Subject: a heavy arm for our range

Dear design office,

We build industrial robots and sell them through dealers, who install them in body shops and foundries. They lose orders on heavy grippers and welding guns, because our range stops short. We need a six-axis heavy-payload industrial arm, 1,500 a year.

It must carry 210 kg at the tool flange and another 50 kg on the forearm, and reach 2,700 mm from the base axis to the wrist centre. It has to work all round its base without a blind sector, and from floor level to overhead. The three main axes need at least 100°/s and the wrist axes 150°/s. It should return to a taught point within 0.1 mm.

Tools fit to ISO 9409-1-125. Our cabinet supplies 400 V drives through one motor cable (rectangular plug, size 24 B) and one data cable (round M23). The floor is plain concrete. The footing must stay within 1,150 mm square, and the arm with its floor fixings within 1,250 kg. Whatever water can harm must be sealed to IP65.

Without power the arm must hold its load. If the control fails at full speed and load, the base axis must still be stopped mechanically; parts spent in such a crash may be renewed.

A dealer's fitters must be able to change any motor and reset its zero on site, without a measuring machine.

The works cost should stay under 26,000 euros without the cabinet. We machine, grind, cut gears, weld, bend sheet, paint and assemble ourselves. Around us are iron, steel and aluminium foundries, forges, hardening shops, plastics and rubber moulders, electronics firms and the usual component dealers.

Regards,
Product management

## Design

## What 210 kg does to each joint

I split the reach into 350 mm from A1 to A2, a 1,155 mm link arm and a 1,200 mm forearm. The flange lies 215 mm beyond the wrist centre. Stretched out, the payload alone loads A2 with 210 × 9.81 × 2.570 = 5.3 kNm. With the arm's own weight I estimate 9.8 kNm.

| Axis | Needs | Drive gives, rated / peak | Rated limit |
|---|---|---|---|
| A1 | full speed in about 0.8 s at 12 kNm (estimate) | 5.0 / 12 kNm | reducer |
| A2 | 9.8 kNm, less the balance | 6.1 / 17 kNm | motor: 27 Nm × 267 × 0.85 |
| A3 | payload 2.9, forearm and wrist about 1.4, extra load 0.1 kNm | 4.9 / 12 kNm | reducer |
| A4, A5 | payload at the flange 0.44 kNm | 1.6 / 3.9 kNm | reducer |
| A6 | depends on the tool's offset | 0.72 / 2.0 kNm | motor: 6 Nm × 155 × 0.78 |

A6 can hold 210 kg at 350 mm off its axis. The reducers' own angular-contact bearings carry the links, helped at A5 by a needle bearing in the fork's other cheek. The reducers' tilting ratings must be agreed with the supplier.

## Three choices that set the layout

| Question | Option | Outcome |
|---|---|---|
| Who holds the weight at A2? | drive alone | 9.8 kNm against 6.1 rated: fails |
| | coil springs | 17 kJ for the same pull, at 0.25 kJ/kg: about 70 kg of wire |
| | gas-loaded cylinder | chosen |
| Where do the A4 and A5 motors sit? | at the wrist | two 126 mm squares need 252 mm; the wrist is 240 |
| | behind the elbow | chosen; their weight helps A3 |
| How does A1 end its travel? | fixed stop | about ±150°: a blind sector of some 60° |
| | stop that trails ±32° | chosen; ±181° |

## Taking the weight off A2

The cylinder has a 60 mm bore and a 35 mm rod, so 1,865 mm² pull. At 200 bar that is 37 kN. Its lever with the arm forward is 194 mm, which gives 7.2 kNm and leaves the drive 2.6. The worst pose is A2's rear limit with the forearm level. There the cylinder pulls the arm forward with 30.5 kN × 168 mm = 5.1 kNm, and the estimated weights add 0.1: 5.2 kNm, still under 6.1.

The stroke of 225 mm moves 0.42 l. Two 0.95 l accumulators, charged to 130 bar and filled to 150, rise to about 200 bar.

Fifteen M16 screws join the A2 reducer to the link arm: nine at 105 mm radius and six at 72. At 110 kN each and a friction of 0.15 they hold 23 kNm against the 17 peak.

## Iron below the elbow, aluminium beyond it

Base, column and link arm are of ductile iron. Aluminium has under half its stiffness, and their flexing is magnified at the flange. The forearm is of aluminium, because iron with the same walls would weigh 2.6 times as much and hang on A2 and A3. The neck goes back to iron: it is slender and hollow.

At 1,500 a year, patterns and core boxes pay. Sand casting asks for draft, risers at the thick seats and 3 to 4 mm of stock on machined faces.

## A wrist driven from behind

Two tubes, 35 × 1.5 mm, run through the forearm to 19:64 gear pairs. Cycloidal reducers of 65:1 and 71:1 follow, for 219:1 on A4 and 239:1 on A5. A5 at 172°/s needs 6,860 rpm; I estimate that the tubes whirl at 9,700.

The A6 motor sits on the back of the wrist. Its shaft runs inside A5's, through mitre gears and a spur train in one cheek of the fork. The wrist axes are therefore coupled, and the controller must correct for it.

## Past one turn, and a crash

A cam under the column drags a slider that runs in a groove of the base and another in the lid above it. Each side of the slider carries a mild-steel sleeve, 50 × 4.5 × 94 mm. The drive's peak puts 12 kNm / 0.296 m = 41 kN on it, or 64 MPa, so it stays straight. In a crash it should fold at about 212 kN over 64 mm and take 13.6 kJ. At full speed the loaded arm and the A1 motor's rotor hold an estimated 10.1 kJ. If the drive isn't cut, its peak adds 12 kNm × 0.216 rad = 2.6 kJ. That makes 12.7 kJ and leaves 7% in hand, less than these estimates may err by.

A sleeve of 75 mm would fold over 51 mm and take 10.8 kJ, too little for the 10.1 + 2 kJ that it would then meet. A thicker wall would fold at a higher force, which cam, slider and base would have to bear too. The longer sleeve spares them that, and costs A1 4° of travel each way. The cam meets it up to 7° askew, so a crash test must show that it folds, doesn't tip and takes the 12.7 kJ; otherwise it must be longer still.

## Cables that twist

The cables rise through a 90 mm bore in A1, where 181° of twist spreads over 1.5 m. At A3 they cross in a free bow of 620 mm of hose and twist about 110° each way. Thin single cores suit this better than thick jacketed cables. A board under the column's tail reads all six resolvers, so one data cable is enough.

## Pieces, materials, processes

| Pieces | Material | Process |
|---|---|---|
| Base, column, link arm, neck, stop cam | ductile iron | sand cast, machined |
| Forearm, swing housing | aluminium A356 | sand cast, machined |
| Wrist plate and housing, swing cap | 6061-T6 | turned from bar |
| Side cover | 6061-T6 | laser-cut, milled |
| Tool flange, cylinder pins, cross and idler shafts | 42CrMo4 | turned |
| A2 to A5 pinions, A4 and A5 wheels, trunnion | 16MnCr5 | turned, case-hardened; teeth hobbed |
| Hollow and inner shafts, piston rod | hardened shaft steel | sawn, ground |
| Drive tubes, couplings, spline sleeves | S355 | sawn or turned, welded |
| Floor plates, slider, stop lid, cylinder eyes, manifold | S355 | cut from plate, machined |
| Barrel; cable tube | S355 | turned, welded, honed; turned, hard-chromed |
| Gland, piston, spacers | C45 | turned |
| Crush sleeves; cable guide and its flange | S235 | sawn; bent; laser-cut |
| Connector box and plate | DC01 | laser-cut; the box folded |
| Resolver cover; gasket; entry plate; board | PC-ABS; foam; 5052; FR4 | moulded; die-cut; laser-cut; etched |

Motors, reducers, the A1 pinion, mitre and train gears, bearings, seals and accumulators are bought. The cost aim decides two things here. A2 and A3 share one motor type, as do A4 and A5. Position is measured at the motors only, with no second encoder at each joint.

## Footing, assembly, service

Four floor plates, each with three M16 resin anchors, take eight M24 bolts. A2's drive and balance can pass 24 kNm down. The worst direction is the diagonal: over 912 mm between opposite bolt pairs that is 26 kN on one plate, about 9 kN an anchor before prying. A2's 350 mm offset from A1 adds to this, and the robot's weight takes off about as much. A crash at A1 twists the footing by 212 kN × 0.296 m = 63 kNm, about 9 kN of shear an anchor, which their test must include.

Column, A1 reducer and base are joined upside down, then set on the plates. A2 reducer, link arm, cylinder and forearm follow. The cables go in while the forearm's nose is open; then come wrist, rear motors and covers.

The A1 to A5 motors come off from outside. The arm must be propped first, because the brake leaves with the motor. At A2 the stretched arm without payload weighs 9.8 − 5.3 = 4.5 kNm against the balance's 7.2, and would swing up. The link arm must therefore first lean 5° back, where the cylinder pulls straight through A2: with the forearm level, 1.4 − (4.5 − 1.4) × sin 5° = 1.1 kNm then rests on the prop. A dead motor is turned there by hand, against its brake. For A6 the wrist is drawn off.

## Against the brief

| Target | Verdict |
|---|---|
| 210 + 50 kg | to be tested: on estimated weights the rated torques hold it with the load's centre up to about 200 mm ahead of the flange, where A3 is the limit; the reducers' tilting ratings are open |
| 2,700 mm reach | met: 2,701 mm, though A2 stops 5° above level; a link arm of 1,150 mm would give 2,696 |
| No blind sector; floor to overhead | met: A1 ±181°, A2 −140 to −5°, A3 −120 to +155°; the wrist centre rises to 3,060 mm, and its travel down ends below the floor |
| 100 and 150°/s | met: slowest 112 and 172 |
| 0.1 mm | to be tested |
| ISO 9409-1-125 | met: M10 threads and a 10 mm dowel hole on 125 mm, bore 80 mm |
| 400 V, two plugs | met: one 24 B, one round M23 |
| Concrete floor, 1,150 mm square | size met: 1,011 mm; the anchors' hold, with prying, to be tested |
| 1,250 kg | met as drawn: 1,127, with 123 left for thicker link arm walls |
| IP65 | to be tested; gears, motors, plugs and board are sealed, while the hollow castings drain |
| Holds without power | to be tested; every motor has a brake, whose torque must still be specified: at least 5.2 kNm / 267 = 19.5 Nm at A2 and 4.4 kNm / 253 = 17.4 Nm at A3 |
| Mechanical stop | to be tested; an estimated 7% of energy in hand even if the drive still pushes at its peak |
| Motor change and zeroing on site | to be tested, A2 with its link arm leaning 5° back; A1 to A5 by gauge, A6 only by engraved lines |
| 26,000 euros | not costed, so open; served by shared motors, motor-side sensing and sand castings. Bought parts, castings and our own hours must be added up before release |
| 1,500 a year | suits the chosen processes |

Weak spots, all of them open:
- The link arm's walls at the shoulder hub see an estimated ±130 MPa against a fatigue limit near 150. A crack would drop the load, so I ask for a factor of 1.5, or 100 MPa. That is missed: 150 / 130 is 1.15. Where and by how much the walls must thicken has to be worked out from their stresses under every load, with room left for the cylinder's rod and for a driver on the A2 screws. The arm must then pass a fatigue test; A2 carries the extra iron.
- The hose at A3 needs a life test.
- The first columns should be X-rayed above the A2 gear room.

In the model that follows the front and rear walls do thicken toward the hub, but nothing shows 100 MPa there yet. Its release waits until walls that keep to this are made and tested, and for the sleeve's crash test, the hose's life test and all else that is called open or to be tested above.

design.py (build123d, millimetres) builds the pieces and their assembly, and ends with product, the parts list, where each made piece names the folder of its shop programs. Its other words: bodies: what moves as one, the first standing still; joins: how the copies of a body hold; joints: a tree, each at 0 in the pose drawn; stops: copies that meet at the end of a range; loops: pins that close a linkage; couples: gears, screws, belts and cables; followers: pushed along until they touch; order: each copy with the way it comes from, and how far; show: about six seconds of the product at work; stands: false if it is held, hung or bolted down; mounted: what a wall, door or bench holds; pushed: stays until it is moved on; carries: the load of its use; yearly: how many are made in a year; spec: the ratings, loads, sizes and flows of such a product; drives: what moves each axis; tools: tool points with their payload; harnesses: wires and cables with their ends, holds and runs, cut to length. Part 1 of 5:

FILE: design.py
"""Six-axis heavy-payload arm, 210 kg at 2,700 mm.

The base has z up and its rear toward +x. Every link above it is built in its side view: X forward, Y up, Z toward the link arm's side.
"""
import math
from bisect import bisect
from collections import namedtuple
from functools import cache
from itertools import accumulate

from build123d import *


# ---------------------------------------------------------------- axes and pose
SHOULDER = (350, 675)  # A2, ahead of A1 and above the base's underside
LINK_LENGTH = 1155
ELBOW_DROP = 41  # the A4 line lies under A3
FOREARM_LENGTH = 1200
HAND_LENGTH = 215
POSE = {"A1": -21, "A2": -121, "A3": 121, "A4": 0, "A5": 0, "A6": 0}
LIMITS = {"A1": (-181, 181), "A2": (-140, -5), "A3": (-120, 155), "A4": (-350, 350), "A5": (-125, 125), "A6": (-350, 350)}

# ---------------------------------------------------------------- fits and stock
STOCK = 4  # on the machined faces of large castings
SMALL_STOCK = 3
DRAFT = 2
LEAD = 0.5  # lead-in chamfer
PLAY = 0.06  # off the diameter of spigots and sliding shafts
FLANK_PLAY = 0.1  # off the width of a spline's tooth or a square that slides in a motor
GRIP = {12: 0.02, 25: 0.03, 32: 0.035, 40: 0.035, 100: 0.09}  # interference of press fits: twice the tolerance of the bore
JOURNAL = 0.01  # interference of a ball bearing's rings: k5 and M7
ROLLER_GRIP = 0.015  # interference of a roller bearing's outer ring: N7
SHIM = 0.5  # picked to leave 0.1 of end play behind a bearing, and to set the backlash behind a mitre gear
CORD, GROOVE_WIDTH, GROOVE_DEPTH = 2, 2.5, 1.5  # static O-rings, squeezed by a quarter
RING_LEAD, LONG_LEAD, LEAD_ANGLE = 1.5, 3, 30  # lead-ins for O-rings of 2 mm cord and for thicker ones; 30 degrees, not 20
PITCH = {4: 0.7, 5: 0.8, 6: 1, 8: 1.25, 10: 1.5, 12: 1.75, 16: 2, 18: 1.5, 20: 2.5, 24: 3}
CLEAR = {4: 4.5, 5: 5.5, 6: 6.6, 8: 9, 10: 11, 12: 13.5, 16: 17.5, 20: 22, 24: 25}

# ---------------------------------------------------------------- end stops and zero-point gauges
# A dog on the link arm presses a polyurethane block flat against a cast lug. Radius, the dog's angle and half its width in degrees, the angles of the blocks' faces, and their levels.
Stop = namedtuple("Stop", "radius dog half ends low high")
A2_STOP = Stop(227, -137, 6.5, (11, -140), 90, 140)
A3_STOP = Stop(215, 172, 13, (-18.5, 37.5), 112, 152)
BUFFER_WIDTH, BUFFER_T, BUFFER_PLATE, BUFFER_SCREWS, SEAT_HALF = 46, 32, 4, [(-12, 0), (12, 0)], 34
LUG_FOOT = BUFFER_T - 2 * STOCK  # where a lug begins as cast
# A cartridge passes through one link. A gauge screws onto its outer end, and pushes its sprung probe down into a notch in the other link
GAUGE_THREAD, PROBE_GAP, NOTCH = 14, 2, 2

# ---------------------------------------------------------------- floor plates and base
PLATE_T, ANCHOR_TOP = 30, 60
PLATE_NEAR, PLATE_FAR, PLATE_HALF, PLATE_CORNER = 405, 610, 155, 50  # along and across the base's diagonal
ANCHORS = [(542, -120), (575, 0), (542, 120)]
FOOT_BOLTS = [(456, -55), (456, 55)]
FOOT_PIN = (465, 0)
DIAGONALS = (45, 135, 225, 315)
BASE_HALF, BASE_CORNER = 415, 100
BASE_PARTING, FOOT_TOP, FOOT_SEAT = 10, 30, 28
PYRAMID = [(24, 396, 205), (200, 232, 102)]  # height, half width, half length of a side face
BASE_ROOM = [(26, 372, 194), (190, 220, 96)]
HAUNCH = [(170, 191), (175, 172, 8), (250, 160), (330, 160), (330, 191)]  # radius and height: it leads the tilting moment from the deck into the walls, 30 thick
NECK_FILLET = 8
FLOOR_HOLE_D = 400
WINDOW_NEAR, WINDOW_HALF = 262, 92
BASE_NECK_D, BASE_TOP, DECK_UNDER = 394, 228, 193
TOWER_HALF, TOWER_FRONT, TOWER_WALL, TOWER_REAR, TOWER_DECK, TOWER_TOP = 192, 292, 342, 372, 222, 315
TUNNEL_HALF, TUNNEL_LOW, TUNNEL_HIGH = 150, 52, 180
STOP_R, STOP_WIDTH, STOP_POST, STOP_FLOOR, STOP_LEVEL = 296, 36, 40, 198, 262  # trailing stop of A1
STOP_FOOT_ANGLE, SKID_ANGLE, STOP_TRAVEL = 3.5, 6.5, 32  # to each side
SKID_WIDTH, SKID_T, RUNOUT_WIDTH, RUNOUT_DEPTH = 12.5, 10, 18.5, 8  # the slider's skid, and its room beyond the groove's ends
LID_T, LID_GROOVE, LID_OUTLINE = 25, 15, (186, TOWER_REAR, -187, 187, 5)
LID_SCREWS = [(x, side * y) for side in (-1, 1) for x, y in ((358, 50), (358, 140), (310, 176.5))]
A1_GAUGE_ANGLE, A1_GAUGE_LEVEL, A1_GAUGE_SEAT, A1_NOTCH_R = -68, 236, 246, 205

# ---------------------------------------------------------------- A1 reducer and column
RING_D, RING_LOW, COLUMN_FOOT, RING_PILOT_D = 490, 266, 349, 430
GEAR_ROOM_TOP, COLUMN_FLOOR, A1_SEAT = 390, 410, 440
A1_OFFSET, A1_BEARING = 180, 8  # the motor's distance from A1, and its angle from straight behind
A1_MOTOR = (-A1_OFFSET * math.cos(math.radians(A1_BEARING)), A1_OFFSET * math.sin(math.radians(A1_BEARING)))
TUBE_D, TUBE_BORE, TUBE_FOOT, TUBE_TOP = 100, 90, 198, 424
SEAL_COLLAR_D, SEAL_COLLAR_TOP, DRAINS = 136, 418, [(280, -10), (262, -85)]  # the tube's seal stands above the floor, which drains ahead of the ring
BOWL = [(-520, 533, 677, -48, 150, (9, 4), 0), (-440, 512, 678, -58, 151, (9, 4), 0), (-330, 437, 675, -104, 152, (10, 4.5), 0), (-240, 390, 677, -146, 152, (10, 5), 0),
        (-100, 376, 700, -178, 146, (10, 5), 0), (30, 378, 738, -186, 118, (10, 5), 0), (120, 386, 776, -180, 88, (9, 4.5), 0), (230, 410, 800, -150, 56, (8, 4), 0)]
CHEEK = [(-185, 440, 490, -150, 50, (8, 4), 0), (-140, 412, 552, -192, 60, (8, 4), 0), (-80, 392, 625, -214, 66, (8, 4), 0), (30, 368, 728, -230, 70, (9, 4), 0),
         (130, 362, 812, -226, 72, (10, 4), 0), (250, 372, 872, -208, 72, (10, 4), 0), (350, 412, 893, -192, 72, (10, 4), 0), (440, 468, 874, -178, 72, (10, 4), 0),
         (500, 518, 833, -162, 72, (10, 3.6), 0), (545, 578, 772, -128, 70, (10, 3), 0), (563, 629, 721, -84, 62, (8, 2.6), 0), (568, 660, 690, -40, 40, (5, 2.4), 0)]
# The rooms inside a wall of 16: X, Y from and to, Z from and to, and the corners on the motor's and on the link arm's side
BOWL_ROOM = [(-440, 533, 660, -41, 135, 30, 25), (-330, 458, 657, -87, 136, 50, 30), (-240, 409, 659, -129, 136, 65, 35), (-100, 394, 682, -162, 130, 75, 35),
             (30, 396, 719, -170, 101, 85, 35), (120, 404, 757, -164, 71, 95, 30), (225, 428, 782, -133, 39, 95, 25)]
CHEEK_ROOM = [(-80, 412, 601, -198, 50, 85, 20), (28, 386, 705, -214, 54, 115, 25), (130, 380, 791, -210, 56, 125, 30), (250, 392, 853, -192, 56, 130, 30),
              (350, 432, 873, -176, 56, 120, 30), (440, 490, 855, -162, 56, 105, 25), (500, 541, 812, -145, 56, 95, 20)]
COLUMN_DOME = [(245, 388), (232, 411), (200, 436), (150, 462), (90, 473)]
WELL = [(-372, 70, 36), (-262, -16, 68), (-110, -22, 104), (-10, -10, 84), (-100, 76, 50), (-300, 88, 42)]  # circles in plan: X, Z, radius
RECESS_FLOOR_R, RECESS_MOUTH = 138, [(346, 680, 152), (172, 562, 32)]
A2_SEAT, A2_BACK, A2_FACE, A2_OUT = -60, -32, 75, 140  # along Z: motor seat, gear room's floor, reducer seat, output face
A2_LUG, A2_LUG_ROOT = [(203, LUG_FOOT), (255, LUG_FOOT), (247, 62), (181, 118)], [(160, 104), (186, LUG_FOOT)]  # along and behind a buffer's face
A2_SEAT_D, A2_GAUGE_R, A2_NOTCH_LEVEL = 410, 276, 113
PIVOT, TAIL_PAD = (-448, 605), (-475, -422, 662, 684, 3)
PIVOT_FACE, PIVOT_PIN_D, PIVOT_GRIP = 195, 39.98, 0.04  # the pin is chilled, and shrunk into the bare column
RDC_CENTRE, RDC_SLOPE, RDC_LENGTH, RDC_WIDTH = (-393, 472, 48), 31, 176, 150  # seat of the resolver box under the tail

# ---------------------------------------------------------------- link arm: X from A2 to A3, Y to the rear
LINK_PARTING, LINK_WALL = 194, 13
LINK = [(*row, (5, 4), LINK_PARTING) for row in (
    (-62, -190, 216, 152, 316), (-44, -200, 244, 151, 321), (0, -212, 260, 150, 325), (48, -213, 245, 150, 325), (123, -206, 200, 149, 325), (256, -184, 166, 147, 322),
    (389, -160, 142, 146, 318), (522, -145, 129, 146, 314), (656, -136, 121, 148, 310), (789, -134, 123, 152, 306), (922, -141, 131, 161, 303), (1055, -156, 151, 168, 300),
    (1321, -166, 166, 170, 298))]
HUB_D, HUB_TOP, HUB_DISH_D, A2_WEB = 402, 200, 320, 172
ARCH = [(-260, -260), (-20, -260), (-12, -205, 30), (48, -135, 80), (90, -92, 40), (90, 88, 30), (20, 126, 50), (-48, 152, 50), (-75, 215), (-260, 215)]
CRANK = 200  # from A2 to the counterbalance's rod eye
EYE_SLOT = [(-90, 105), (22, 105), (22, 142, 20), (66, 186, 30), (160, 262), (160, 330), (-90, 330)]
EYE_SLOT_TOP, EAR_FACE = 268, 312
ARCH_FILLET, SLOT_FILLET = 25, 15  # where the walls stand on the hub
WALL_ENDS = [[(0, -240), (200, -240), (200, -184), (60, -150, 30), (0, -150)], [(40, 240), (270, 240), (270, 152), (40, 172)]]  # the front and the rear wall thicken toward the hub
A3_OUT, A3_WEB, HEAD_OPENING_D = 165, 197, 246
HEAD_OPENING = [(0, 0, HEAD_OPENING_D / 2 + 1), (-60, 0, 85)]  # drawn out towards A2
LINK_LUGS = [(A2_STOP.dog, 230, 30), (52, 262, 36)]  # for the dog and the gauge: angle, distance from A2, radius
A2_DOG_END, A3_DOG_END = 92, 116
LINK_CLAMP_X = 765

# ---------------------------------------------------------------- forearm: origin on A3
FOREARM_REAR, FOREARM_NOSE = -198, 768
FOREARM = [(FOREARM_REAR - STOCK, -211, 149, -113, 100, 8, 0), (-100, -206, 157, -113, 102, 7, 0), (0, -200, 163, -113, 103, 6, 0), (100, -192, 151, -112, 104, 5.5, 0),
           (233, -182, 118, -107, 104, 5, 0), (340, -174, 94, -100, 99, 4.2, 0), (480, -161, 76, -86, 86, 3.4, 0), (600, -142, 58, -70, 70, 2.8, 0)]
FOREARM_TUBE = [(170, 92), (260, 107), (360, 114), (500, 117), (620, 118), (FOREARM_NOSE + STOCK, 121)]  # X and radius about the A4 line
FOREARM_ROOM = [(FOREARM_REAR + 24, -197, 138, -100, 88, 7, 0), (0, -187, 150, -100, 90, 6, 0), (100, -179, 138, -99, 91, 5.5, 0), (233, -169, 104, -94, 92, 4.6, 0),
                (340, -161, 80, -97, 97, 3, 0), (480, -149, 65, -103, 103, 2.1, 0), (600, -146, 64, -105, 105, 2, 0), (FOREARM_NOSE - 46, -148, 66, -107, 107, 2, 0)]
A3_SEAT, A3_BACK, A3_FACE, A3_BOSS_D, A3_MOTOR_TURN = -120, 35, 110, 344, 8
LOAD_PADS = [(-170, 174), (210, 160)]  # X and top of the pads for the extra load
SHAFT_OFFSET = 83  # the A4 and A5 motors above and below the A4 line
CABLE_PORT = (150, -28, 44, 112)  # X, Y, width, height
PORT_LIP, PORT_BORE_Y, BRANCH_D = -112, -54, 15  # its grommet, and where the A3 motor's leads pass it
CONDUIT_BORE, CONDUIT_D = 29, 39  # corrugated polyurethane robot hose round the cable set, for flexing down to R75
GUIDE_SPAN, GUIDE_ANGLE, GUIDE_D, GUIDE_WALL, GUIDE_BEND = 340, 9.5, 60, 3, 120  # the tube that leads the cables round the elbow
GUIDE_FACE, GUIDE_TOP, GUIDE_FLANGE_T = 124, 465, 8
GUIDE_MOUTH = 110  # ahead of A3

# ---------------------------------------------------------------- wrist: X from A3 for its housing, from the wrist centre for the rest
WRIST_D, WRIST_PLATE_FRONT, WRIST_ROOM_FRONT, WRIST_FRONT, A4_CASE_FRONT, A4_OUT = 240, 794, 834, 851, 929, 961
NECK_REAR, NECK_FLANGE_D, NECK_FLANGE_T = A4_OUT - FOREARM_LENGTH, 200, 26
NECK = [(-222, -61, 61, -61, 61, 2.2, 0), (-190, -57, 57, -56, 57, 2.6, 0), (-140, -52, 52, -48, 52, 3.2, 0), (-90, -49, 49, -45, 50, 3.6, 0), (-30, -48, 48, -44, 50, 3.6, 0)]
NECK_HEAD_D, NECK_SEAT, NECK_SIDE, NECK_ROOM_D, NECK_ROOM_TOP = 164, -50, 57, 116, 42
SWING_D, SWING_INNER, SWING_SEAT, SWING_OUTER, CAP_TOP = 226, -54, -90, -122, -140
SWING_FRONT, SWING_NOSE_D = 166, 190
SWING = [(0, -106, 106, -117, 52, (2, 6), 0), (60, -104, 104, -118, 70, (2, 5), 0), (105, -97, 97, -114, 86, (2, 3.4), 0), (130, -95, 95, -105, 92, (2, 2.4), 0),
         (152, -96, 96, -98, 95, 2, 0), (SWING_FRONT + SMALL_STOCK, -96, 96, -96, 96, 2, 0)]
FORK_GAP = [(80, 17), (182, 142), (-150, 142), (-150, -142), (182, -142), (80, -17)]
GEAR_CHEEK_INNER, GEAR_FLOOR, GEAR_CHEEK_OUTER, COVER_T = 60, 78, 106, 12
COVER = [(0, 0, 86), (106, 0, 59)]
COVER_SCREWS = [(x, side * y) for x, y in ((-64, 38), (6, 72), (81, 53), (146, 32)) for side in (1, -1)]
COVER_DOWELS, COVER_DOWEL_SUNK = [(44, 58), (44, -58)], 9  # a round and a flat-sided one
IDLER_STEP, CROSS_BEARING = 60, 44
THROAT_FILLET = 6
# The reducer carries one cheek of the fork. The other floats in a needle bearing on a hollow trunnion, which is screwed to the neck through that bearing's seat
RACE_D, CUP_D, CUP_WIDTH, CUP_GRIP = 50, 58, 12, 0.045  # HK5012; its seat is R6, as the cheek is of aluminium
CHEEK_SEAL, CUP_LEVEL = GEAR_CHEEK_INNER + 0.5, GEAR_CHEEK_INNER + 4.5
TRUNNION_D, TRUNNION_GRIP, TRUNNION_BORE, TRUNNION_FOOT, TRUNNION_TOP = 56, 0.03, 22, 52, 76  # its spigot is n6


# ================================================================ sculpted bodies
def cross_section(x, y0, y1, z0, z1, n, mid, slope, side, count):
    """The outline across X at x: y0 to y1 wide at height mid, z0 to z1 high. n: 2 an ellipse, 3 full, 6 nearly square; (above, below) if they differ. Both halves lean in from mid by slope, the draft."""
    y, half, edges = (y0 + y1) / 2, (y1 - y0) / 2, []
    for high, power in zip((z1 - mid, z0 - mid), n if isinstance(n, tuple) else (n, n)):
        if abs(high) < 1e-6:
            edges.append(Edge.make_line((x, y1, mid), (x, y0, mid)))
            continue
        lean = min(slope * abs(high), 0.6 * half)
        turns = [k * math.pi / 400 for k in range(401)]
        rise = [abs(math.sin(t)) ** (2 / power) if 0 < k < 400 else 0 for k, t in enumerate(turns)]
        fine = [Vector(x, y + (half - lean * r) * math.copysign(abs(math.cos(t)) ** (2 / power), math.cos(t)), mid + high * r) for t, r in zip(turns, rise)]
        run = [0, *accumulate((b - a).length for a, b in zip(fine, fine[1:]))]
        spots = [(bisect(run, s := run[-1] * k / count) - 1, s) for k in range(1, count)]
        points = [fine[0], *(fine[i] + (fine[i + 1] - fine[i]) * ((s - run[i]) / (run[i + 1] - run[i])) for i, s in spots), fine[-1]]
        ways = [Vector(0, -lean, way * high).normalized() * (run[-1] / count) for way in (1, -1)]
        edges.append(Edge.make_spline(points, ways, parameters=list(range(count + 1)), scale=False))
    return Wire([edges[side < 0], Edge.make_line((x, y0, mid), (x, y1, mid))] if side else edges)


def rounded(s, depth, how):
    """Rows that close the end s over depth: a "dome", a barrel about "y" or "z" (which narrows at its tip, for draft), or "flat" with an edge of that radius."""
    x, y0, y1, z0, z1, n, mid = s
    y, out = (y0 + y1) / 2, []
    for f in (0.12, 0.2, 0.3, 0.4, 0.5, 0.6, 0.7, 0.8, 0.87, 0.93, 0.97, 0.99, 1):
        fy, fz = {"dome": (f, f), "y": (1, f), "z": (f, 1 - (1 - f) ** 4 * 1.3), "flat": (1, 1)}[how]
        edge = abs(depth) * (1 - f) * (how == "flat")
        out.append((x + depth * (1 - math.sqrt(1 - f * f)), y + (y0 - y) * fy + edge, y + (y1 - y) * fy - edge, mid + (z0 - mid) * fz + edge, mid + (z1 - mid) * fz - edge, n, mid))
    return out


def even(rows):
    """Rows at even steps, on curves that pass through the given ones and never overshoot them: a loft through uneven sections bulges."""
    flat = [(*r[:5], *(r[5] if isinstance(r[5], tuple) else (r[5], r[5])), r[6]) for r in rows]
    steps = [math.hypot(b[0] - a[0], max(abs(v - u) for u, v in zip(a[1:5], b[1:5]))) for a, b in zip(flat, flat[1:])]
    rates = [[(v - u) / h for u, v in zip(a, b)] for a, b, h in zip(flat, flat[1:], steps)]
    slopes = [rates[0], *([2 * p * q / (p + q) if p * q > 0 else 0 for p, q in zip(a, b)] for a, b in zip(rates, rates[1:])), rates[-1]]
    out, count = [], min(max(round(sum(steps) / 15), 20), 40)
    for i in range(count):
        s, k = i * sum(steps) / (count - 1), 0
        while k < len(steps) - 1 and s > steps[k]:
            s, k = s - steps[k], k + 1
        t, h = s / steps[k], steps[k]
        r = [(1 + 2 * t) * (1 - t) ** 2 * a + t * (1 - t) ** 2 * h * p + t * t * (3 - 2 * t) * b + t * t * (t - 1) * h * q for a, b, p, q in zip(flat[k], flat[k + 1], slopes[k], slopes[k + 1])]
        out.append((*r[:5], (r[5], r[6]), r[7]))
    return out


def laid(rows, wall, start, end, past):
    rows = [(*r[:5], r[5] if len(r) > 5 else 2.5, r[6] if len(r) > 6 else (r[3] + r[4]) / 2) for r in rows]
    if wall:
        slope = lambda k, i: (rows[min(k + 1, len(rows) - 1)][i] - rows[max(k - 1, 0)][i]) / (rows[min(k + 1, len(rows) - 1)][0] - rows[max(k - 1, 0)][0])
        rows = [(r[0], *(r[i] + wall * math.hypot(1, slope(k, i)) * (1 if i % 2 else -1) for i in range(1, 5)), *r[5:]) for k, r in enumerate(rows)]
    for way, how in ((1, start), (-1, end)):
        first, rest = (rows[0], rows[1:]) if way > 0 else (rows[-1], rows[-2::-1])
        first = (first[0] + way * (wall if how else -past * bool(wall)), *first[1:])
        rows = ((rounded(first, way * max(how[0] - wall, 1), how[1]) if how else [first]) + rest)[::way]
    return even(rows)


def body(rows, wall=0.0, start=None, end=None, side=0, past=1.0, draft=1.5, at=Plane.XY, count=12):
    """A smooth solid along X through rows (x, y0, y1, z0, z1, n, mid); n and mid may be left off; mid = z0 (a flat bottom) is for solid bodies with square or dome ends only.
    start, end: (depth, "dome", "y", "z" or "flat") closes that end inside the first or last x, round or with an edge radius, and the next row lies further in than depth; None cuts it square and leaves it open.
    With wall: the room inside, which runs past an open end. side: 1 or -1 gives only what lies above or below mid; a room then reaches 1 past it, so that a half shell is the one less the other. at: where X, Y and Z lie.
    count: stretches in half a section; flat, nearly square ones need more."""
    rows = [(*r[:6], r[6] - side * bool(wall)) for r in laid(rows, wall, start, end, past)]
    near = [(rows[max(k - 1, 0)], rows[min(k + 1, len(rows) - 1)]) for k in range(len(rows))]
    steep = [min(math.hypot(1, max(abs(b[1] - a[1]), abs(b[2] - a[2])) / (b[0] - a[0])), 4) for a, b in near]
    return Solid.make_loft([at * cross_section(*r, math.tan(math.radians(draft)) * s, side, count) for r, s in zip(rows, steep)])


# ================================================================ features
CUT = Mode.SUBTRACT
AXES = {"+X": (1, 0, 0), "-X": (-1, 0, 0), "+Y": (0, 1, 0), "-Y": (0, -1, 0), "+Z": (0, 0, 1), "-Z": (0, 0, -1)}
CENTRE = [(0, 0)]
# Round cuts into a face. kind: drill, blind (with the drill's cone), tap (depth: of the thread), through (tapped right through), ream, flat (spot face or counterbore), mill, seat (a fit, with its lead-in).
# lead: the length of the lead-in, where an O-ring enters.
Holes = namedtuple("Holes", "kind on spots d depth above lead", defaults=(0, 0))


def face(way, level, u=0, v=0, turn_by=0):
    """The plane that looks along an axis at that level. Its origin lies at u, v on the other two axes, in their order."""
    origin = {"X": (level, u, v), "Y": (u, level, v), "Z": (u, v, level)}[way[1]]
    plane = Plane(origin, x_dir=(0, 1, 0) if way[1] == "X" else (1, 0, 0), z_dir=AXES[way])
    return Plane(plane.location * Rot(0, 0, turn_by))


def polar(radius, angle, centre=(0, 0)):
    return centre[0] + radius * math.cos(math.radians(angle)), centre[1] + radius * math.sin(math.radians(angle))


def bolt_circle(d, count, first=0):
    return [polar(d / 2, first + 360 * k / count) for k in range(count)]


def swung(spots, angles):
    return [polar(math.hypot(x, y), math.degrees(math.atan2(y, x)) + angle) for angle in angles for x, y in spots]


def lean(height):
    """What the draft takes off a side over this height."""
    return abs(height) * math.tan(math.radians(DRAFT))


def outline(corners):
    """A polygon; a third number rounds that corner."""
    with BuildSketch(mode=Mode.PRIVATE) as sketch:
        points = [c[:2] for c in corners]
        clockwise = sum(a[0] * b[1] - b[0] * a[1] for a, b in zip(points, points[1:] + points[:1])) < 0
        Polygon(*(points[::-1] if clockwise else points), align=None)
        for x, y, radius in (c for c in corners if len(c) > 2):
            fillet(sketch.vertices().sort_by_distance((x, y, 0))[0], radius)
    return sketch.face()


def rectangle(x0, x1, y0, y1, radius=0):
    return outline([(x, y, radius) if radius else (x, y) for x, y in ((x0, y0), (x1, y0), (x1, y1), (x0, y1))])


def belt(circles, grow=0):
    """The outline that a belt takes round circles (x, y, radius), listed counter-clockwise."""
    circles = [(x, y, r + grow) for x, y, r in circles]
    pairs = list(zip(circles, circles[1:] + circles[:1]))
    normals = [math.degrees(math.atan2(b[1] - a[1], b[0] - a[0]) - math.acos((a[2] - b[2]) / math.dist(a[:2], b[:2]))) for a, b in pairs]
    edges = []
    for (a, b), normal, following in zip(pairs, normals, normals[1:] + normals[:1]):
        edges.append(Edge.make_line(polar(a[2], normal, a), polar(b[2], normal, b)))
        edges.append(Edge.make_three_point_arc(*(polar(b[2], normal + (following - normal) % 360 * k / 2, b) for k in range(3))))
    return Face(Wire(edges))


def sector(radius, width, half_angle, corner):
    """A stretch of a ring, centred on +X."""
    with BuildSketch(mode=Mode.PRIVATE) as sketch:
        Circle(radius + width / 2)
        Circle(radius - width / 2, mode=CUT)
        add(outline([(0, 0), polar(2 * radius, 180 - half_angle), polar(2 * radius, 180 + half_angle)]), mode=Mode.INTERSECT)
        fillet(sketch.vertices(), corner)
    return Rot(0, 0, 180) * sketch.face()


def octagon(half, side, radius):
    return outline([(*p, radius) for p in swung([(half, -side), (half, side)], (0, 90, 180, 270))])


def pad(shape, start, end, on=Plane.XY, draft=0, mode=Mode.ADD):
    """Extrudes an outline from one level of a plane to another."""
    extrude(on.offset(start) * shape, abs(end - start), dir=on.z_dir * math.copysign(1, end - start), taper=draft, mode=mode)


def blend(sections, on=Plane.XY, mode=Mode.ADD):
    """Lofts straight from outline to outline, each given with its level."""
    loft([on.offset(level) * shape for level, shape in sections], ruled=True, mode=mode)


def revolved(profile):
    """The solid of a profile of (radius, height) about Z."""
    return Solid.revolve(Plane.XZ * outline(profile), 360, Axis.Z)


def turn(profile, on=Plane.XY, mode=Mode.ADD):
    """Revolves a profile of (radius, height) about a plane's normal."""
    revolve(on * (Plane.XZ * outline(profile)), Axis(on.origin, on.z_dir), mode=mode)


def boss(d, start, end, on=Plane.XY, edge=0, mode=Mode.ADD):
    """A round cast boss or pocket, d across at its start, with draft."""
    tip = (d / 2 - lean(end - start), end)
    turn([(0, start), (d / 2, start), (*tip, edge) if edge else tip, (0, end)], on, mode)


def rod(d, start, end, on=Plane.XY, mode=Mode.ADD):
    turn([(0, start), (d / 2, start), (d / 2, end), (0, end)], on, mode)


def steps(start, *lengths, bore=0, lead=LEAD):
    """The profile of a turned piece from (diameter, where it ends), with chamfered ends."""
    points, level = [], start
    for d, end in lengths:
        points += [(d / 2, level), (d / 2, end)]
        level = end
    if not lead:
        return [(bore / 2, start), *points, (bore / 2, level)]
    first, last = points[0][0], points[-1][0]
    outside = [(first - lead, start), (first, start + lead), *points[1:-1], (last, level - lead), (last - lead, level)]
    inside = [(bore / 2 + lead, level), (bore / 2, level - lead), (bore / 2, start + lead), (bore / 2 + lead, start)] if bore else [(0, level), (0, start)]
    return outside + inside


def ring_groove(d, level):
    """Cuts an O-ring's groove round a spigot for a bore of d."""
    turn(steps(level - GROOVE_WIDTH / 2, (d + 1, level + GROOVE_WIDTH / 2), bore=d - 2 * GROOVE_DEPTH, lead=0), mode=CUT)


def seal_line(room, side=0):
    """The middle of an O-ring's groove round a gear room, or with side its outer (1) or inner (-1) wall."""
    return belt(room, 1.3 + side * GROOVE_WIDTH / 2)


def face_groove(room, on):
    pad(Face(seal_line(room, 1).outer_wire(), [seal_line(room, -1).outer_wire()]), 0, -GROOVE_DEPTH, on, mode=CUT)


def notch(on, length, depth=NOTCH):
    """A 90 degree groove from a plane's origin along its x."""
    pad(outline([(0, -depth), (depth + 1, 1), (-depth - 1, 1)]), 0, length, Plane(on.location * Plane.YZ.location), mode=CUT)
    turn([(0, -depth), (depth + 1, 1), (0, 1)], on, CUT)


def gauge_holes(on, depth):
    """A gauge cartridge's thread, and the way for its stem."""
    return {"gauge": Holes("tap", on, CENTRE, 10, GAUGE_THREAD + 2), "gauge stem": Holes("drill", on, CENTRE, core_d(10), depth)}


def dog_outline(stop):
    return outline([(*polar(stop.radius + out * (BUFFER_WIDTH / 2 - 1), stop.dog + side * stop.half), 10) for out, side in ((-1, -1), (1, -1), (1, 1), (-1, 1))])


def buffer_seats(stop, axis=Plane.XY):
    """The two faces that back the buffers; each looks at the dog, and its x points away from the axis."""
    return [Plane(axis.location * Rot(0, 0, angle) * face(look, side * BUFFER_T, stop.radius, (stop.low + stop.high) / 2).location) for angle, side, look in zip(stop.ends, (1, -1), ("-Y", "+Y"))]


def buffer_holes(seats):
    return {f"buffer screws {k}": Holes("tap", seat, BUFFER_SCREWS, 6, 14) for k, seat in enumerate(seats, 1)}


def face_seats(stop, seats):
    half = (stop.high - stop.low) / 2 + 2
    for seat in seats:
        pad(rectangle(-SEAT_HALF, SEAT_HALF, -half, half), 0, 2 * STOCK, seat, mode=CUT)


def core_d(thread):
    """The tap drill."""
    return {8: 6.8, 12: 10.2}.get(thread, thread - PITCH[thread])


def pilot_depth(holes):
    return holes.depth + 3 * PITCH[holes.d]


def drill(*tables):
    """Cuts the holes of each table."""
    cutters = []
    for holes in tables:
        r, depth = holes.d / 2, holes.depth
        profile = [(r, holes.above), (r, -depth), (0, -depth)]
        if holes.kind == "tap":
            core, deep = core_d(holes.d) / 2, pilot_depth(holes)
            profile[2:] = [(core, -depth), (core, -deep), (0, -deep - core * math.tan(math.radians(20)))]
        if holes.kind == "blind":
            profile[2] = (0, -depth - 0.3 * holes.d)
        if holes.kind == "seat" and not holes.above:
            profile[:1] = [(r + holes.lead * math.tan(math.radians(LEAD_ANGLE)), 0), (r, -holes.lead)] if holes.lead else [(r + LEAD, 0), (r, -LEAD)]
        cutter = revolved([(0, holes.above), *profile])
        cutters += [holes.on.location * Pos(x, y) * cutter for x, y in holes.spots]
    if cutters:
        add(cutters, mode=CUT)


def places(holes, lift=0):
    """Where the screws of a table of holes bear, so far above its face."""
    return [holes.on.location * Pos(x, y, lift) for x, y in holes.spots]


A1_CASE_BOLTS = bolt_circle(460, 20, 9)
A1_CARRIER_BOLTS = bolt_circle(300, 18, 10)
A2_CASE_BOLTS = bolt_circle(368, 24, 7.5)
A3_CASE_BOLTS = bolt_circle(302, 20, 9)
CARRIER_BOLTS = swung([polar(105, -15), polar(105, 0), polar(105, 15), polar(72, -12), polar(72, 12)], (60, 180, 300))  # three groups between the cranks
WRIST_BOLTS = bolt_circle(218, 16, 11.25)
WRIST_TIE_BOLTS = [WRIST_BOLTS[k] for k in (1, 6, 9, 14)]  # hold the wrist together off the arm
WRIST_ARM_BOLTS = [spot for spot in WRIST_BOLTS if spot not in WRIST_TIE_BOLTS]
WRIST_DOWELS = bolt_circle(218, 2, 90)
NECK_BOLTS = bolt_circle(160, 12, 15)
A5_CARRIER_BOLTS, A5_SEAL_D = bolt_circle(136, 12, 15), 154  # an O-ring in the carrier's face runs outside its screws
A5_CASE_BOLTS = bolt_circle(191, 12, 15)
TRUNNION_SCREWS, TRUNNION_SEAL_D = bolt_circle(38, 8, 22.5), 50  # an O-ring in the neck runs outside them
CAP_SCREWS = bolt_circle(191, 2, 90)
# Four spring pins in each face of the A5 reducer bear its peak torque without friction: 14 kN each in the carrier and 10 in the case, where they shear at 35 and 21.
A5_CARRIER_DOWELS, A5_CASE_DOWELS = (swung(bolts[:1], (15, 135, 195, 315)) for bolts in (A5_CARRIER_BOLTS, A5_CASE_BOLTS))
A6_CASE_BOLTS = swung([polar(87, angle) for angle in (-62, -31, 0, 31, 62)], (0, 180))
A6_CARRIER_BOLTS = bolt_circle(100, 12, 15)
A1_CARRIER_DOWEL, CAM_DOWELS, NECK_DOWEL = bolt_circle(300, 1), bolt_circle(460, 20)[:2], bolt_circle(160, 1)
A6_CASE_DOWELS, FLANGE_DOWEL = [polar(85, 15.5), polar(85, 164.5)], bolt_circle(100, 1, 180)
SHAFT_SPOTS = [(SHAFT_OFFSET, 0), (-SHAFT_OFFSET, 0)]
A1_PILOT_D, A2_PILOT_D, A2_CARRIER_D, A3_PILOT_D, A3_CARRIER_D, A4_PILOT_D, A5_PILOT_D, A6_PILOT_D = 200, 344, 310, 280, 250, 110, 174, 120
PILOT = 5  # length of a spigot

# Servo motors, flanges to IEC 60072: square, body and cap lengths, spigot, bolt circle, screw, flange thickness, shaft and its length.
Motor = namedtuple("Motor", "square body cap spigot circle screw flange shaft reach")
A1_SERVO = Motor(190, 255, 36, 180, 215, 12, 16, 32, 80)
MAIN_SERVO = Motor(190, 205, 30, 180, 215, 12, 16, 32, 0)
WRIST_SERVO = Motor(126, 226, 12, 110, 130, 8, 12, 20, 55)
HAND_SERVO = Motor(100, 170, 12, 80, 115, 8, 10, 20, 0)


def motor_bolts(motor):
    return bolt_circle(motor.circle, 4, 45)


# ================================================================ base
BOX_SCREWS = [(y, z) for y in (-166, 166) for z in (70, 290)]
BASE_POST, BASE_EARTH = (290, -92), (300, 80)  # of the cable clamp and the earth stud
BASE_HOLES = {
    "floor bolts": Holes("drill", face("+Z", FOOT_SEAT), swung(FOOT_BOLTS, DIAGONALS), CLEAR[24], FOOT_SEAT + 1),
    "washer seats": Holes("mill", face("+Z", FOOT_TOP), swung(FOOT_BOLTS, DIAGONALS), 60, FOOT_TOP - FOOT_SEAT, 2),
    "locating pins": Holes("ream", face("-Z", 0), swung([FOOT_PIN], (45, 225)), 20, FOOT_TOP + 1),
    "reducer pilot": Holes("seat", face("+Z", BASE_TOP), CENTRE, A1_PILOT_D, PILOT + 1, lead=RING_LEAD),
    "tube seat": Holes("seat", face("+Z", BASE_TOP - PILOT - 1), CENTRE, TUBE_D - GRIP[TUBE_D], BASE_TOP - PILOT - 1 - TUBE_FOOT, lead=RING_LEAD),
    "carrier screws": Holes("drill", face("+Z", BASE_TOP), A1_CARRIER_BOLTS, CLEAR[16], 39),
    "screw seats": Holes("flat", face("-Z", BASE_ROOM[1][0]), A1_CARRIER_BOLTS, 28, DECK_UNDER - BASE_ROOM[1][0], 1),
    "lid screws": Holes("tap", face("+Z", TOWER_TOP), LID_SCREWS, 10, 20),
    "box screws": Holes("tap", face("+X", TOWER_REAR), BOX_SCREWS, 8, 16),
    "cable clamp": Holes("through", face("-Z", BASE_PARTING, *BASE_POST), CENTRE, 10, BASE_ROOM[0][0] - BASE_PARTING),
    "carrier dowel": Holes("ream", face("+Z", BASE_TOP), A1_CARRIER_DOWEL, 10, 14),
    "earth stud": Holes("through", face("-Z", BASE_PARTING, *BASE_EARTH), CENTRE, 8, BASE_ROOM[0][0] - BASE_PARTING),
}
STOP_GROOVE = (STOP_R, STOP_WIDTH, STOP_FOOT_ANGLE + STOP_TRAVEL, 11)
SKID_RUNOUT = (STOP_R - (STOP_WIDTH - RUNOUT_WIDTH) / 2, RUNOUT_WIDTH, SKID_ANGLE + STOP_TRAVEL + 0.5, 5.5)


@cache
def base_skin():
    with BuildPart() as skin:
        pad(octagon(BASE_HALF, BASE_HALF - BASE_CORNER, 30), BASE_PARTING, FOOT_TOP, draft=DRAFT)
        for angle in DIAGONALS:
            pad(outline([(412, -150, 10), (432, -150, 10), (511, -69, 28), (511, 69, 28), (432, 150, 10), (412, 150, 10)]), BASE_PARTING, -STOCK, face("+Z", 0, turn_by=angle), DRAFT)
        blend([(z, octagon(half, side, 40)) for z, half, side in PYRAMID])
        boss(BASE_NECK_D, PYRAMID[1][0] - 5, BASE_TOP + STOCK)
        neck_r, shelf = BASE_NECK_D / 2 - 1, PYRAMID[1][0]
        turn([(0, shelf - 1), (neck_r + NECK_FILLET + 2, shelf - 1), (neck_r + 3, shelf + 2, NECK_FILLET), (neck_r, shelf + NECK_FILLET + 1), (0, shelf + NECK_FILLET + 1)])
        # The tower carries the A1 stop and the connector box.
        with BuildPart():
            pad(rectangle(120, TOWER_REAR + 18, -TOWER_HALF, TOWER_HALF, 12), FOOT_TOP - 4, TOWER_TOP + STOCK, draft=1)
            pad(outline([(100, -210), (TOWER_FRONT, -210), (TOWER_FRONT, -166), (TOWER_WALL, -166, 16), (TOWER_WALL, 166, 16), (TOWER_FRONT, 166), (TOWER_FRONT, 210), (100, 210)]),
                TOWER_TOP + STOCK, TOWER_DECK, draft=DRAFT, mode=CUT)
        for angle in DIAGONALS[1:3]:
            pad(rectangle(WINDOW_NEAR - 6, 560, -WINDOW_HALF - 6, WINDOW_HALF + 6, 22), TOWER_DECK + 4, FOOT_TOP, face("+Z", 0, turn_by=angle), DRAFT, CUT)
        pad(rectangle(-200, 200, FOOT_TOP, 350), 0, 40, face("+X", TOWER_REAR), mode=CUT)
        for side in (1, -1):  # the rear windows end at the tower
            corners = [(108, 252, 18), (166, 196, 12), (350, 196, 12), (460, 320), (320, 460)]
            pad(outline([(c[0], side * c[1], *c[2:]) for c in corners]), TOWER_DECK - 10, FOOT_TOP, draft=DRAFT, mode=CUT)
    return skin.part


@cache
def base_room():
    with BuildPart() as room:
        blend([(z, octagon(half, side, 30)) for z, half, side in BASE_ROOM])
        turn(HAUNCH, mode=CUT)
        rod(FLOOR_HOLE_D, BASE_PARTING, 40)
        rod(TUBE_D - 2 * STOCK, 150, BASE_TOP + STOCK)
        pad(rectangle(-TUNNEL_HALF, TUNNEL_HALF, TUNNEL_LOW, TUNNEL_HIGH, 20), 100, TOWER_REAR + 10, face("+X", 0))
    return room.part


def make_base():
    with BuildPart() as base:
        add(base_skin())
        add(base_room(), mode=CUT)
        split(bisect_by=Plane.XY)
        rod(BASE_NECK_D + 10, BASE_TOP, BASE_TOP + 10, mode=CUT)
        split(bisect_by=face("-Z", TOWER_TOP))
        pad(sector(*STOP_GROOVE), STOP_FLOOR, TOWER_DECK + 1, mode=CUT)
        pad(sector(*SKID_RUNOUT), TOWER_DECK - RUNOUT_DEPTH, TOWER_DECK + 1, mode=CUT)
        drill(*BASE_HOLES.values())
    return base.part


# ================================================================ column
UPRIGHT = face("+Y", 0)  # its second coordinate runs along -Z
PLAN = face("-Y", 0)  # X and Z as they are, levels negative
A2_AXIS = face("+Z", 0, *SHOULDER)
PIVOT_AXIS = face("+Z", 0, *PIVOT)
A1_MOTOR_FACE = face("+Y", A1_SEAT, *A1_MOTOR)
A2_MOTOR_FACE = face("-Z", A2_SEAT, *SHOULDER)
A2_BUFFERS = buffer_seats(A2_STOP, A2_AXIS)
A2_NOTCH_ANGLE = LINK_LUGS[1][0] - POSE["A2"]
A2_NOTCH = face("+Z", A2_NOTCH_LEVEL, *polar(A2_GAUGE_R - 6, A2_NOTCH_ANGLE, SHOULDER), A2_NOTCH_ANGLE)
COLUMN_PORT, COLUMN_PORT_D, RECESS_PORT, RECESS_PORT_D = (82, 524), 84, (196, 572), 54  # cable ways through the far wall and out to the A2 motor
# Each narrows at a flat step, which takes a grommet's lip: the step, the bore behind it, and that bore's length
COLUMN_STEP, RECESS_STEP = (face("+Z", 77, *COLUMN_PORT), 70, 16), (face("-Z", -126, *RECESS_PORT), 44, 16)
CORED_D = 74  # the ways for the cable tube and the A2 pinion, as cast
A2_DISH_D, A2_DISH_DEPTH = 132, 8  # cast into the A2 motor's seat
LOOP_POST, WELL_POST, WELL_POST_FACE = (262, 412), (0, 492), 132  # where the cable clamps stand
RDC_FACE = Plane(RDC_CENTRE, x_dir=(*polar(1, 180 - RDC_SLOPE), 0), z_dir=(*polar(1, 270 - RDC_SLOPE), 0))
RDC_SCREWS = [(x, y) for x in (-78, 78) for y in (-65, 65)]
BOARD_SCREWS = [(x, y) for x in (-52, 22) for y in (-54, 54)]
RDC_OPENING, RDC_GUTTER = (-62, 32, -45, 45, 12), (30, 3)  # a gutter in the seat drains the opening past the box's floor
COLUMN_HOLES = {
    "ring pilot": Holes("seat", face("-Y", COLUMN_FOOT), CENTRE, RING_PILOT_D, PILOT + 3, lead=RING_LEAD),
    "ring screws": Holes("tap", face("-Y", COLUMN_FOOT), A1_CASE_BOLTS, 12, 25),
    "tube seal": Holes("seat", face("+Y", SEAL_COLLAR_TOP), CENTRE, 120, 12, 2),
    "tube way": Holes("mill", face("+Y", SEAL_COLLAR_TOP), CENTRE, TUBE_D + 10, SEAL_COLLAR_TOP - GEAR_ROOM_TOP + 1, 1),
    "drains": Holes("drill", face("-Y", COLUMN_FLOOR - 38), DRAINS, 14, 39),
    "A1 motor pilot": Holes("seat", A1_MOTOR_FACE, CENTRE, A1_SERVO.spigot, PILOT + 1, lead=RING_LEAD),
    "A1 motor screws": Holes("tap", A1_MOTOR_FACE, motor_bolts(A1_SERVO), 12, 22),
    "A2 pilot": Holes("seat", A2_AXIS.offset(A2_FACE), CENTRE, A2_PILOT_D, 24, lead=LONG_LEAD),
    "A2 screws": Holes("tap", A2_AXIS.offset(A2_FACE), A2_CASE_BOLTS, 12, 24),
    "A2 motor pilot": Holes("seat", A2_MOTOR_FACE, CENTRE, MAIN_SERVO.spigot, PILOT + 1, lead=RING_LEAD),
    "fixture holes": Holes("drill", A2_MOTOR_FACE.offset(-A2_DISH_DEPTH), bolt_circle(104, 18), CLEAR[6], A2_BACK - A2_SEAT - A2_DISH_DEPTH),
    "A2 motor screws": Holes("tap", A2_MOTOR_FACE, motor_bolts(MAIN_SERVO), 12, 17),
    "pivot pin": Holes("seat", PIVOT_AXIS.offset(PIVOT_FACE), CENTRE, PIVOT_PIN_D - PIVOT_GRIP, 70),
    **buffer_holes(A2_BUFFERS),
    "loop post": Holes("tap", face("+Z", A2_FACE), [LOOP_POST], 10, 20),
    "well post": Holes("drill", face("+Z", WELL_POST_FACE), [WELL_POST], CLEAR[10], 41),
    "earth stud": Holes("tap", face("+Y", COLUMN_FLOOR, 0, -78), CENTRE, 8, 11),
    "A1 oil plugs": Holes("through", face("+Y", COLUMN_FLOOR), [(-50, 85), (-50, -88)], 18, COLUMN_FLOOR - GEAR_ROOM_TOP),
    "A2 oil plugs": Holes("through", A2_MOTOR_FACE, bolt_circle(228, 2, 90), 18, A2_BACK - A2_SEAT),
    "box screws": Holes("tap", RDC_FACE, RDC_SCREWS, 6, 14),
    "board posts": Holes("tap", RDC_FACE, BOARD_SCREWS, 4, 9),
    "lifting thread": Holes("through", Plane((188, 845, 15), z_dir=(*polar(1, 118), 0)), CENTRE, 24, 24, 1),
    "bracket thread": Holes("through", Plane((-291, 632, -119), z_dir=(-2, 1, -4)), CENTRE, 16, 24, 1),
}

@cache
def column_skin():
    with BuildPart() as skin:
        add(body(BOWL, start=(72, "z"), count=32))
        add(body(CHEEK, count=40))
        with BuildSketch():
            with BuildLine():
                dome = Spline(*COLUMN_DOME, tangents=((0, 1), (-1, 0)))
                Polyline(dome @ 1, (0, COLUMN_DOME[-1][1]), (0, COLUMN_FOOT - STOCK), (RING_D / 2, COLUMN_FOOT - STOCK), dome @ 0)
            make_face()
        revolve(axis=Axis.Y)
        boss(412, 0, A2_FACE + STOCK, A2_AXIS)
        boss(116, 100, PIVOT_FACE + STOCK, PIVOT_AXIS)
        for end in (125, -15):
            pad(rectangle(*TAIL_PAD), 0, end, draft=1.5)
        boss(44, 0, A2_FACE + STOCK, face("+Z", 0, *LOOP_POST))
        boss(36, 100, WELL_POST_FACE, face("+Z", 0, *WELL_POST))
        pad(rectangle(-RDC_LENGTH / 2, RDC_LENGTH / 2, -RDC_WIDTH / 2, RDC_WIDTH / 2, 10), -38, 0, RDC_FACE)
        turn([(0, A2_FACE + STOCK), (284, A2_FACE + STOCK), (290, 150), (0, 150)], A2_AXIS, CUT)
        for angle, side in zip(A2_STOP.ends, (1, -1)):
            for corners, top in ((A2_LUG, A2_STOP.high), (A2_LUG[1:] + A2_LUG_ROOT, A2_FACE + STOCK)):
                pad(outline([(x, side * y, 7) for x, y in corners]), 0, top, face("+Z", 0, *SHOULDER, angle), DRAFT)
        boss(34, A2_FACE - 15, A2_NOTCH_LEVEL + STOCK, face("+Z", 0, *polar(A2_GAUGE_R, A2_NOTCH_ANGLE, SHOULDER)))
        # Gear room, motor recess with its scoop for the cables, and the dish in the tail.
        mouth, floor = A2_PILOT_D / 2 - STOCK, A2_PILOT_D / 2 - STOCK - lean(A2_FACE - A2_BACK)
        turn([(0, A2_FACE + STOCK + 1), (mouth, A2_FACE + STOCK + 1), (floor, A2_BACK + 5), (floor - 5, A2_BACK), (0, A2_BACK)], A2_AXIS, CUT)
        turn([(0, -250), (RECESS_FLOOR_R + 8, -250), (RECESS_FLOOR_R, A2_SEAT - STOCK, 4), (0, A2_SEAT - STOCK)], A2_AXIS, CUT)
        blend([(-236, belt(RECESS_MOUTH, 6)), (-128, belt([(*SHOULDER, 128), (232, 596, 24)]))], mode=CUT)
        turn([(0, -100), (60, -100), (32, -40, 6), (0, -40)], PIVOT_AXIS, CUT)
        boss(CORED_D + 10, A2_BACK + 1, A2_SEAT - STOCK - 1, A2_AXIS, mode=CUT)
        boss(A2_DISH_D, STOCK + 1, -A2_DISH_DEPTH, A2_MOTOR_FACE, mode=CUT)
    return skin.part


def core_section(y0, y1, z0, z1, near, far):
    corners = [(y1 - far, z1 - far, far), (y0 + far, z1 - far, far), (y0 + near, z0 + near, near), (y1 - near, z0 + near, near)]
    return outline([polar(corner[2], 90 * k + angle, corner) for k, corner in enumerate(corners) for angle in (0, 30, 60, 90)])


@cache
def column_room():
    with BuildPart() as room:
        for rows in (BOWL_ROOM, CHEEK_ROOM):
            blend([(x, core_section(*sizes)) for x, *sizes in rows], face("+X", 0))
        turn([(0, -124), (172, -124), (195, -85), (195, -62), (0, -62)], A2_AXIS)
        pad(belt(WELL), -A1_SEAT - 10, -790, PLAN)
        split(bisect_by=face("+Y", COLUMN_FLOOR))
        # What stays solid: the sleeves round reducer, recess and pivot pin, and the A1 motor's pedestal.
        turn([(0, 100), (202, 100), (202, 28), (184, 10), (184, A2_SEAT - 6), (RECESS_FLOOR_R + 16, A2_SEAT - 20), (RECESS_FLOOR_R + 24, -250), (0, -250)], A2_AXIS, CUT)
        blend([(-236, belt(RECESS_MOUTH, 24)), (-112, belt([(*SHOULDER, 140), (232, 596, 38)]))], mode=CUT)
        turn([(0, -100), (76, -100), (41, -24), (0, -24)], PIVOT_AXIS, CUT)
        rod(100, 108, 170, PIVOT_AXIS, CUT)
        rod(106, -22, 106, PIVOT_AXIS)
        rod(52, 35, 100, face("+Z", 0, *LOOP_POST), CUT)
        rod(40, WELL_POST_FACE - 40, 150, face("+Z", 0, *WELL_POST), CUT)
        turn([(0, A2_FACE - 20), (286, A2_FACE - 20), (293, A2_FACE - 14), (306, 150), (0, 150)], A2_AXIS, CUT)
        pad(rectangle(-RDC_LENGTH / 2 - 2, RDC_LENGTH / 2 + 2, -RDC_WIDTH / 2 - 2, RDC_WIDTH / 2 + 2, 10), -28, 0, RDC_FACE, mode=CUT)
        pad(rectangle(*RDC_OPENING), -50, 0, RDC_FACE)
        pad(rectangle(-RDC_LENGTH / 2 - 1, 0, -RDC_GUTTER[0] / 2, RDC_GUTTER[0] / 2), -RDC_GUTTER[1], 0, RDC_FACE)
        rod(SEAL_COLLAR_D, COLUMN_FLOOR, SEAL_COLLAR_TOP, UPRIGHT, CUT)
        pad(rectangle(-98, 98, -98, 98, 20), -40, STOCK, A1_MOTOR_FACE, mode=CUT)
        rod(RING_PILOT_D - 2 * STOCK, COLUMN_FOOT - STOCK, GEAR_ROOM_TOP, UPRIGHT)
        rod(CORED_D, GEAR_ROOM_TOP - 5, SEAL_COLLAR_TOP + 5, UPRIGHT)
        pad(belt([(-60, 168, 18), (125, 110, 26)]), 5 - GEAR_ROOM_TOP, -420, PLAN)
        rod(30, 100, PIVOT_FACE + STOCK, PIVOT_AXIS)
        for (step, bore, length), mouth, reach in ((COLUMN_STEP, COLUMN_PORT_D, 43), (RECESS_STEP, RECESS_PORT_D, 74)):
            turn([(0, -length), (bore / 2 + 8, -length), (mouth / 2 + 12, -length / 2), (mouth / 2 + 12, reach), (0, reach)], step, CUT)
            turn(steps(-length - 8, (bore, 0), (mouth, reach), lead=0), step)
        rod(76, COLUMN_FOOT + 9 - A1_SEAT, 20, A1_MOTOR_FACE)
    return room.part


def make_column():
    with BuildPart() as column:
        add(column_skin())
        add(column_room(), mode=CUT)
        split(bisect_by=face("+Y", COLUMN_FOOT))
        rod(A2_SEAT_D, A2_FACE, 90, A2_AXIS, CUT)
        face_seats(A2_STOP, A2_BUFFERS)
        rod(46, 0, STOCK + 1, A2_NOTCH, CUT)
        notch(A2_NOTCH, 24)
        rod(48, A2_FACE, 90, face("+Z", 0, *LOOP_POST), CUT)
        rod(130, PIVOT_FACE, PIVOT_FACE + 10, PIVOT_AXIS, CUT)
        rod(260, 0, 10, A2_MOTOR_FACE, CUT)
        pad(rectangle(-101, 101, -101, 101, 25), 0, STOCK + 1, A1_MOTOR_FACE, mode=CUT)
        drill(*COLUMN_HOLES.values())
    return column.part


# ================================================================ link arm
A3_AXIS = face("+Z", 0, LINK_LENGTH)
EYE_AXIS = face("+Z", 0, 0, CRANK)
EYE_PIN_SCREWS, EYE_BOSS_D = bolt_circle(64, 3, 30), 82  # a faced boss bears the pin's head all round
LINK_CLAMP_FACE, A2_LUG_FACE, LUG_TOP, A3_LUG_FACE, A3_GAUGE_R = 140, 146, LINK_PARTING + 3, 162, 179
A2_DOG = face("+Z", 0, *polar(A2_STOP.radius, A2_STOP.dog))
LINK_HOLES = {
    "A2 fixture holes": Holes("drill", face("-Z", A2_OUT + 6), bolt_circle(70, 6), CLEAR[6], 29),
    "A3 fixture holes": Holes("drill", face("-Z", A3_OUT + 6, LINK_LENGTH), bolt_circle(70, 6), CLEAR[6], 29),
    "A2 pilot": Holes("seat", face("-Z", A2_OUT - PILOT), CENTRE, A2_CARRIER_D, PILOT),
    "A3 pilot": Holes("seat", face("-Z", A3_OUT - PILOT, LINK_LENGTH), CENTRE, A3_CARRIER_D, PILOT),
    "A2 screw seats": Holes("mill", face("+Z", A2_WEB + 2), CARRIER_BOLTS, 26, 2),
    "A2 screws": Holes("drill", face("-Z", A2_OUT), CARRIER_BOLTS, CLEAR[16], A2_WEB - A2_OUT + 2),
    "A3 screw seats": Holes("mill", A3_AXIS.offset(A3_WEB + 2), CARRIER_BOLTS, 26, 2),
    "A3 screws": Holes("drill", face("-Z", A3_OUT, LINK_LENGTH), CARRIER_BOLTS, CLEAR[16], A3_WEB - A3_OUT + 2),
    "pin head": Holes("mill", EYE_AXIS.offset(EAR_FACE + 12), CENTRE, EYE_BOSS_D, 12, 2),
    "pin shank": Holes("seat", EYE_AXIS.offset(EAR_FACE), CENTRE, 48, EAR_FACE - EYE_SLOT_TOP + 1),
    "spacer seat": Holes("mill", EYE_AXIS.offset(HUB_TOP), CENTRE, 47, 2),
    "pin tip": Holes("seat", EYE_AXIS.offset(HUB_TOP - 2), CENTRE, 40, 26, 1),
    "pin screws": Holes("tap", EYE_AXIS.offset(EAR_FACE), EYE_PIN_SCREWS, 6, 14),
    "clamp seat": Holes("mill", face("-Z", LINK_CLAMP_FACE - 2, LINK_CLAMP_X), CENTRE, 44, 2, 1),
    "clamp screw": Holes("drill", face("-Z", LINK_CLAMP_FACE, LINK_CLAMP_X), CENTRE, CLEAR[10], 31),
    **{f"A2 {name}": holes for name, holes in gauge_holes(face("+Z", LUG_TOP, *polar(A2_GAUGE_R, LINK_LUGS[1][0])), LUG_TOP - A2_LUG_FACE).items()},
    **{f"A3 {name}": holes for name, holes in gauge_holes(face("+Z", LUG_TOP, LINK_LENGTH + A3_GAUGE_R), LUG_TOP - A3_LUG_FACE).items()},
    "earth stud": Holes("tap", A3_AXIS.offset(A3_WEB + 2), [polar(85, 115)], 8, 11),
}


def hub_relief(corners, top, radius, draft=0):
    """What is left open above the hub, with a fillet round its floor."""
    with BuildPart(mode=Mode.PRIVATE) as relief:
        pad(outline(corners), HUB_TOP, top, draft=draft)
        fillet(relief.faces().sort_by(Axis.Z)[0].edges(), radius)
    return relief.part


def eye_slot():
    return hub_relief(EYE_SLOT, EYE_SLOT_TOP, SLOT_FILLET)


@cache
def link_skin():
    with BuildPart() as skin:
        add(body(LINK, end=(166, "z")))
        add(hub_relief(ARCH, 340, ARCH_FILLET, -1), mode=CUT)
        turn([(0, A2_OUT - PILOT - STOCK), (170, A2_OUT - PILOT - STOCK), (174, 142), (HUB_D / 2 - 2, 144, 10), (HUB_D / 2, LINK_PARTING), (HUB_D / 2 - 0.5, HUB_TOP), (0, HUB_TOP)])
        boss(300, LINK_PARTING - 4, A3_OUT - PILOT - STOCK, A3_AXIS)
        for angle, distance, radius in LINK_LUGS:
            for end in (A2_LUG_FACE, LUG_TOP):
                pad(belt([(*polar(170, angle), 40), (*polar(distance, angle), radius)]), LINK_PARTING, end, draft=DRAFT)
        for end in (A3_LUG_FACE, LUG_TOP):
            pad(belt([(140, 0, 30), (168, 0, 24)]), LINK_PARTING, end, A3_AXIS, DRAFT)
        boss(40, 160, LINK_CLAMP_FACE - 2, face("+Z", 0, LINK_CLAMP_X))
        boss(EYE_BOSS_D, EAR_FACE - 30, EAR_FACE + SMALL_STOCK, EYE_AXIS)
        # The dogs that meet the buffers, and the reliefs in the middle of both seats
        pad(dog_outline(A2_STOP), 150, A2_DOG_END - STOCK, draft=DRAFT)
        pad(dog_outline(A3_STOP), 172, A3_DOG_END, A3_AXIS, DRAFT)
        for axis, seat, pilot_d in ((Plane.XY, A2_OUT, A2_CARRIER_D), (A3_AXIS, A3_OUT, A3_CARRIER_D)):
            boss(pilot_d - 2 * STOCK, seat - 12, seat - SMALL_STOCK, axis, mode=CUT)
            boss(104, seat - 12, seat + 6, axis, 3, CUT)
    return skin.part


@cache
def link_room():
    with BuildPart() as room:
        add(body([(10, *LINK[4][1:]), *LINK[4:-1], (LINK_LENGTH - 20, *LINK[-1][1:])], LINK_WALL, past=0))
        rod(HUB_D - 12, 100, A2_WEB + 2, mode=CUT)
        rod(340, 100, A3_WEB + 2, A3_AXIS, CUT)
        rod(44, 140, 170, face("+Z", 0, LINK_CLAMP_X), CUT)
        turn([(0, A2_WEB + 2), (HUB_DISH_D / 2 - 24, A2_WEB + 2, 10), (HUB_DISH_D / 2 - 14, HUB_TOP + 6), (0, HUB_TOP + 6)])
        rod(160, 100, 340, EYE_AXIS, CUT)
        for corners in WALL_ENDS:
            pad(outline(corners), 100, 340, mode=CUT)
        turn([(0, A3_WEB + 2), (HEAD_OPENING_D / 2, A3_WEB + 2, 4), (HEAD_OPENING_D / 2, A3_WEB + 12), (0, A3_WEB + 12)], A3_AXIS)
        pad(belt(HEAD_OPENING), A3_WEB + 10, 310, A3_AXIS)
    return room.part
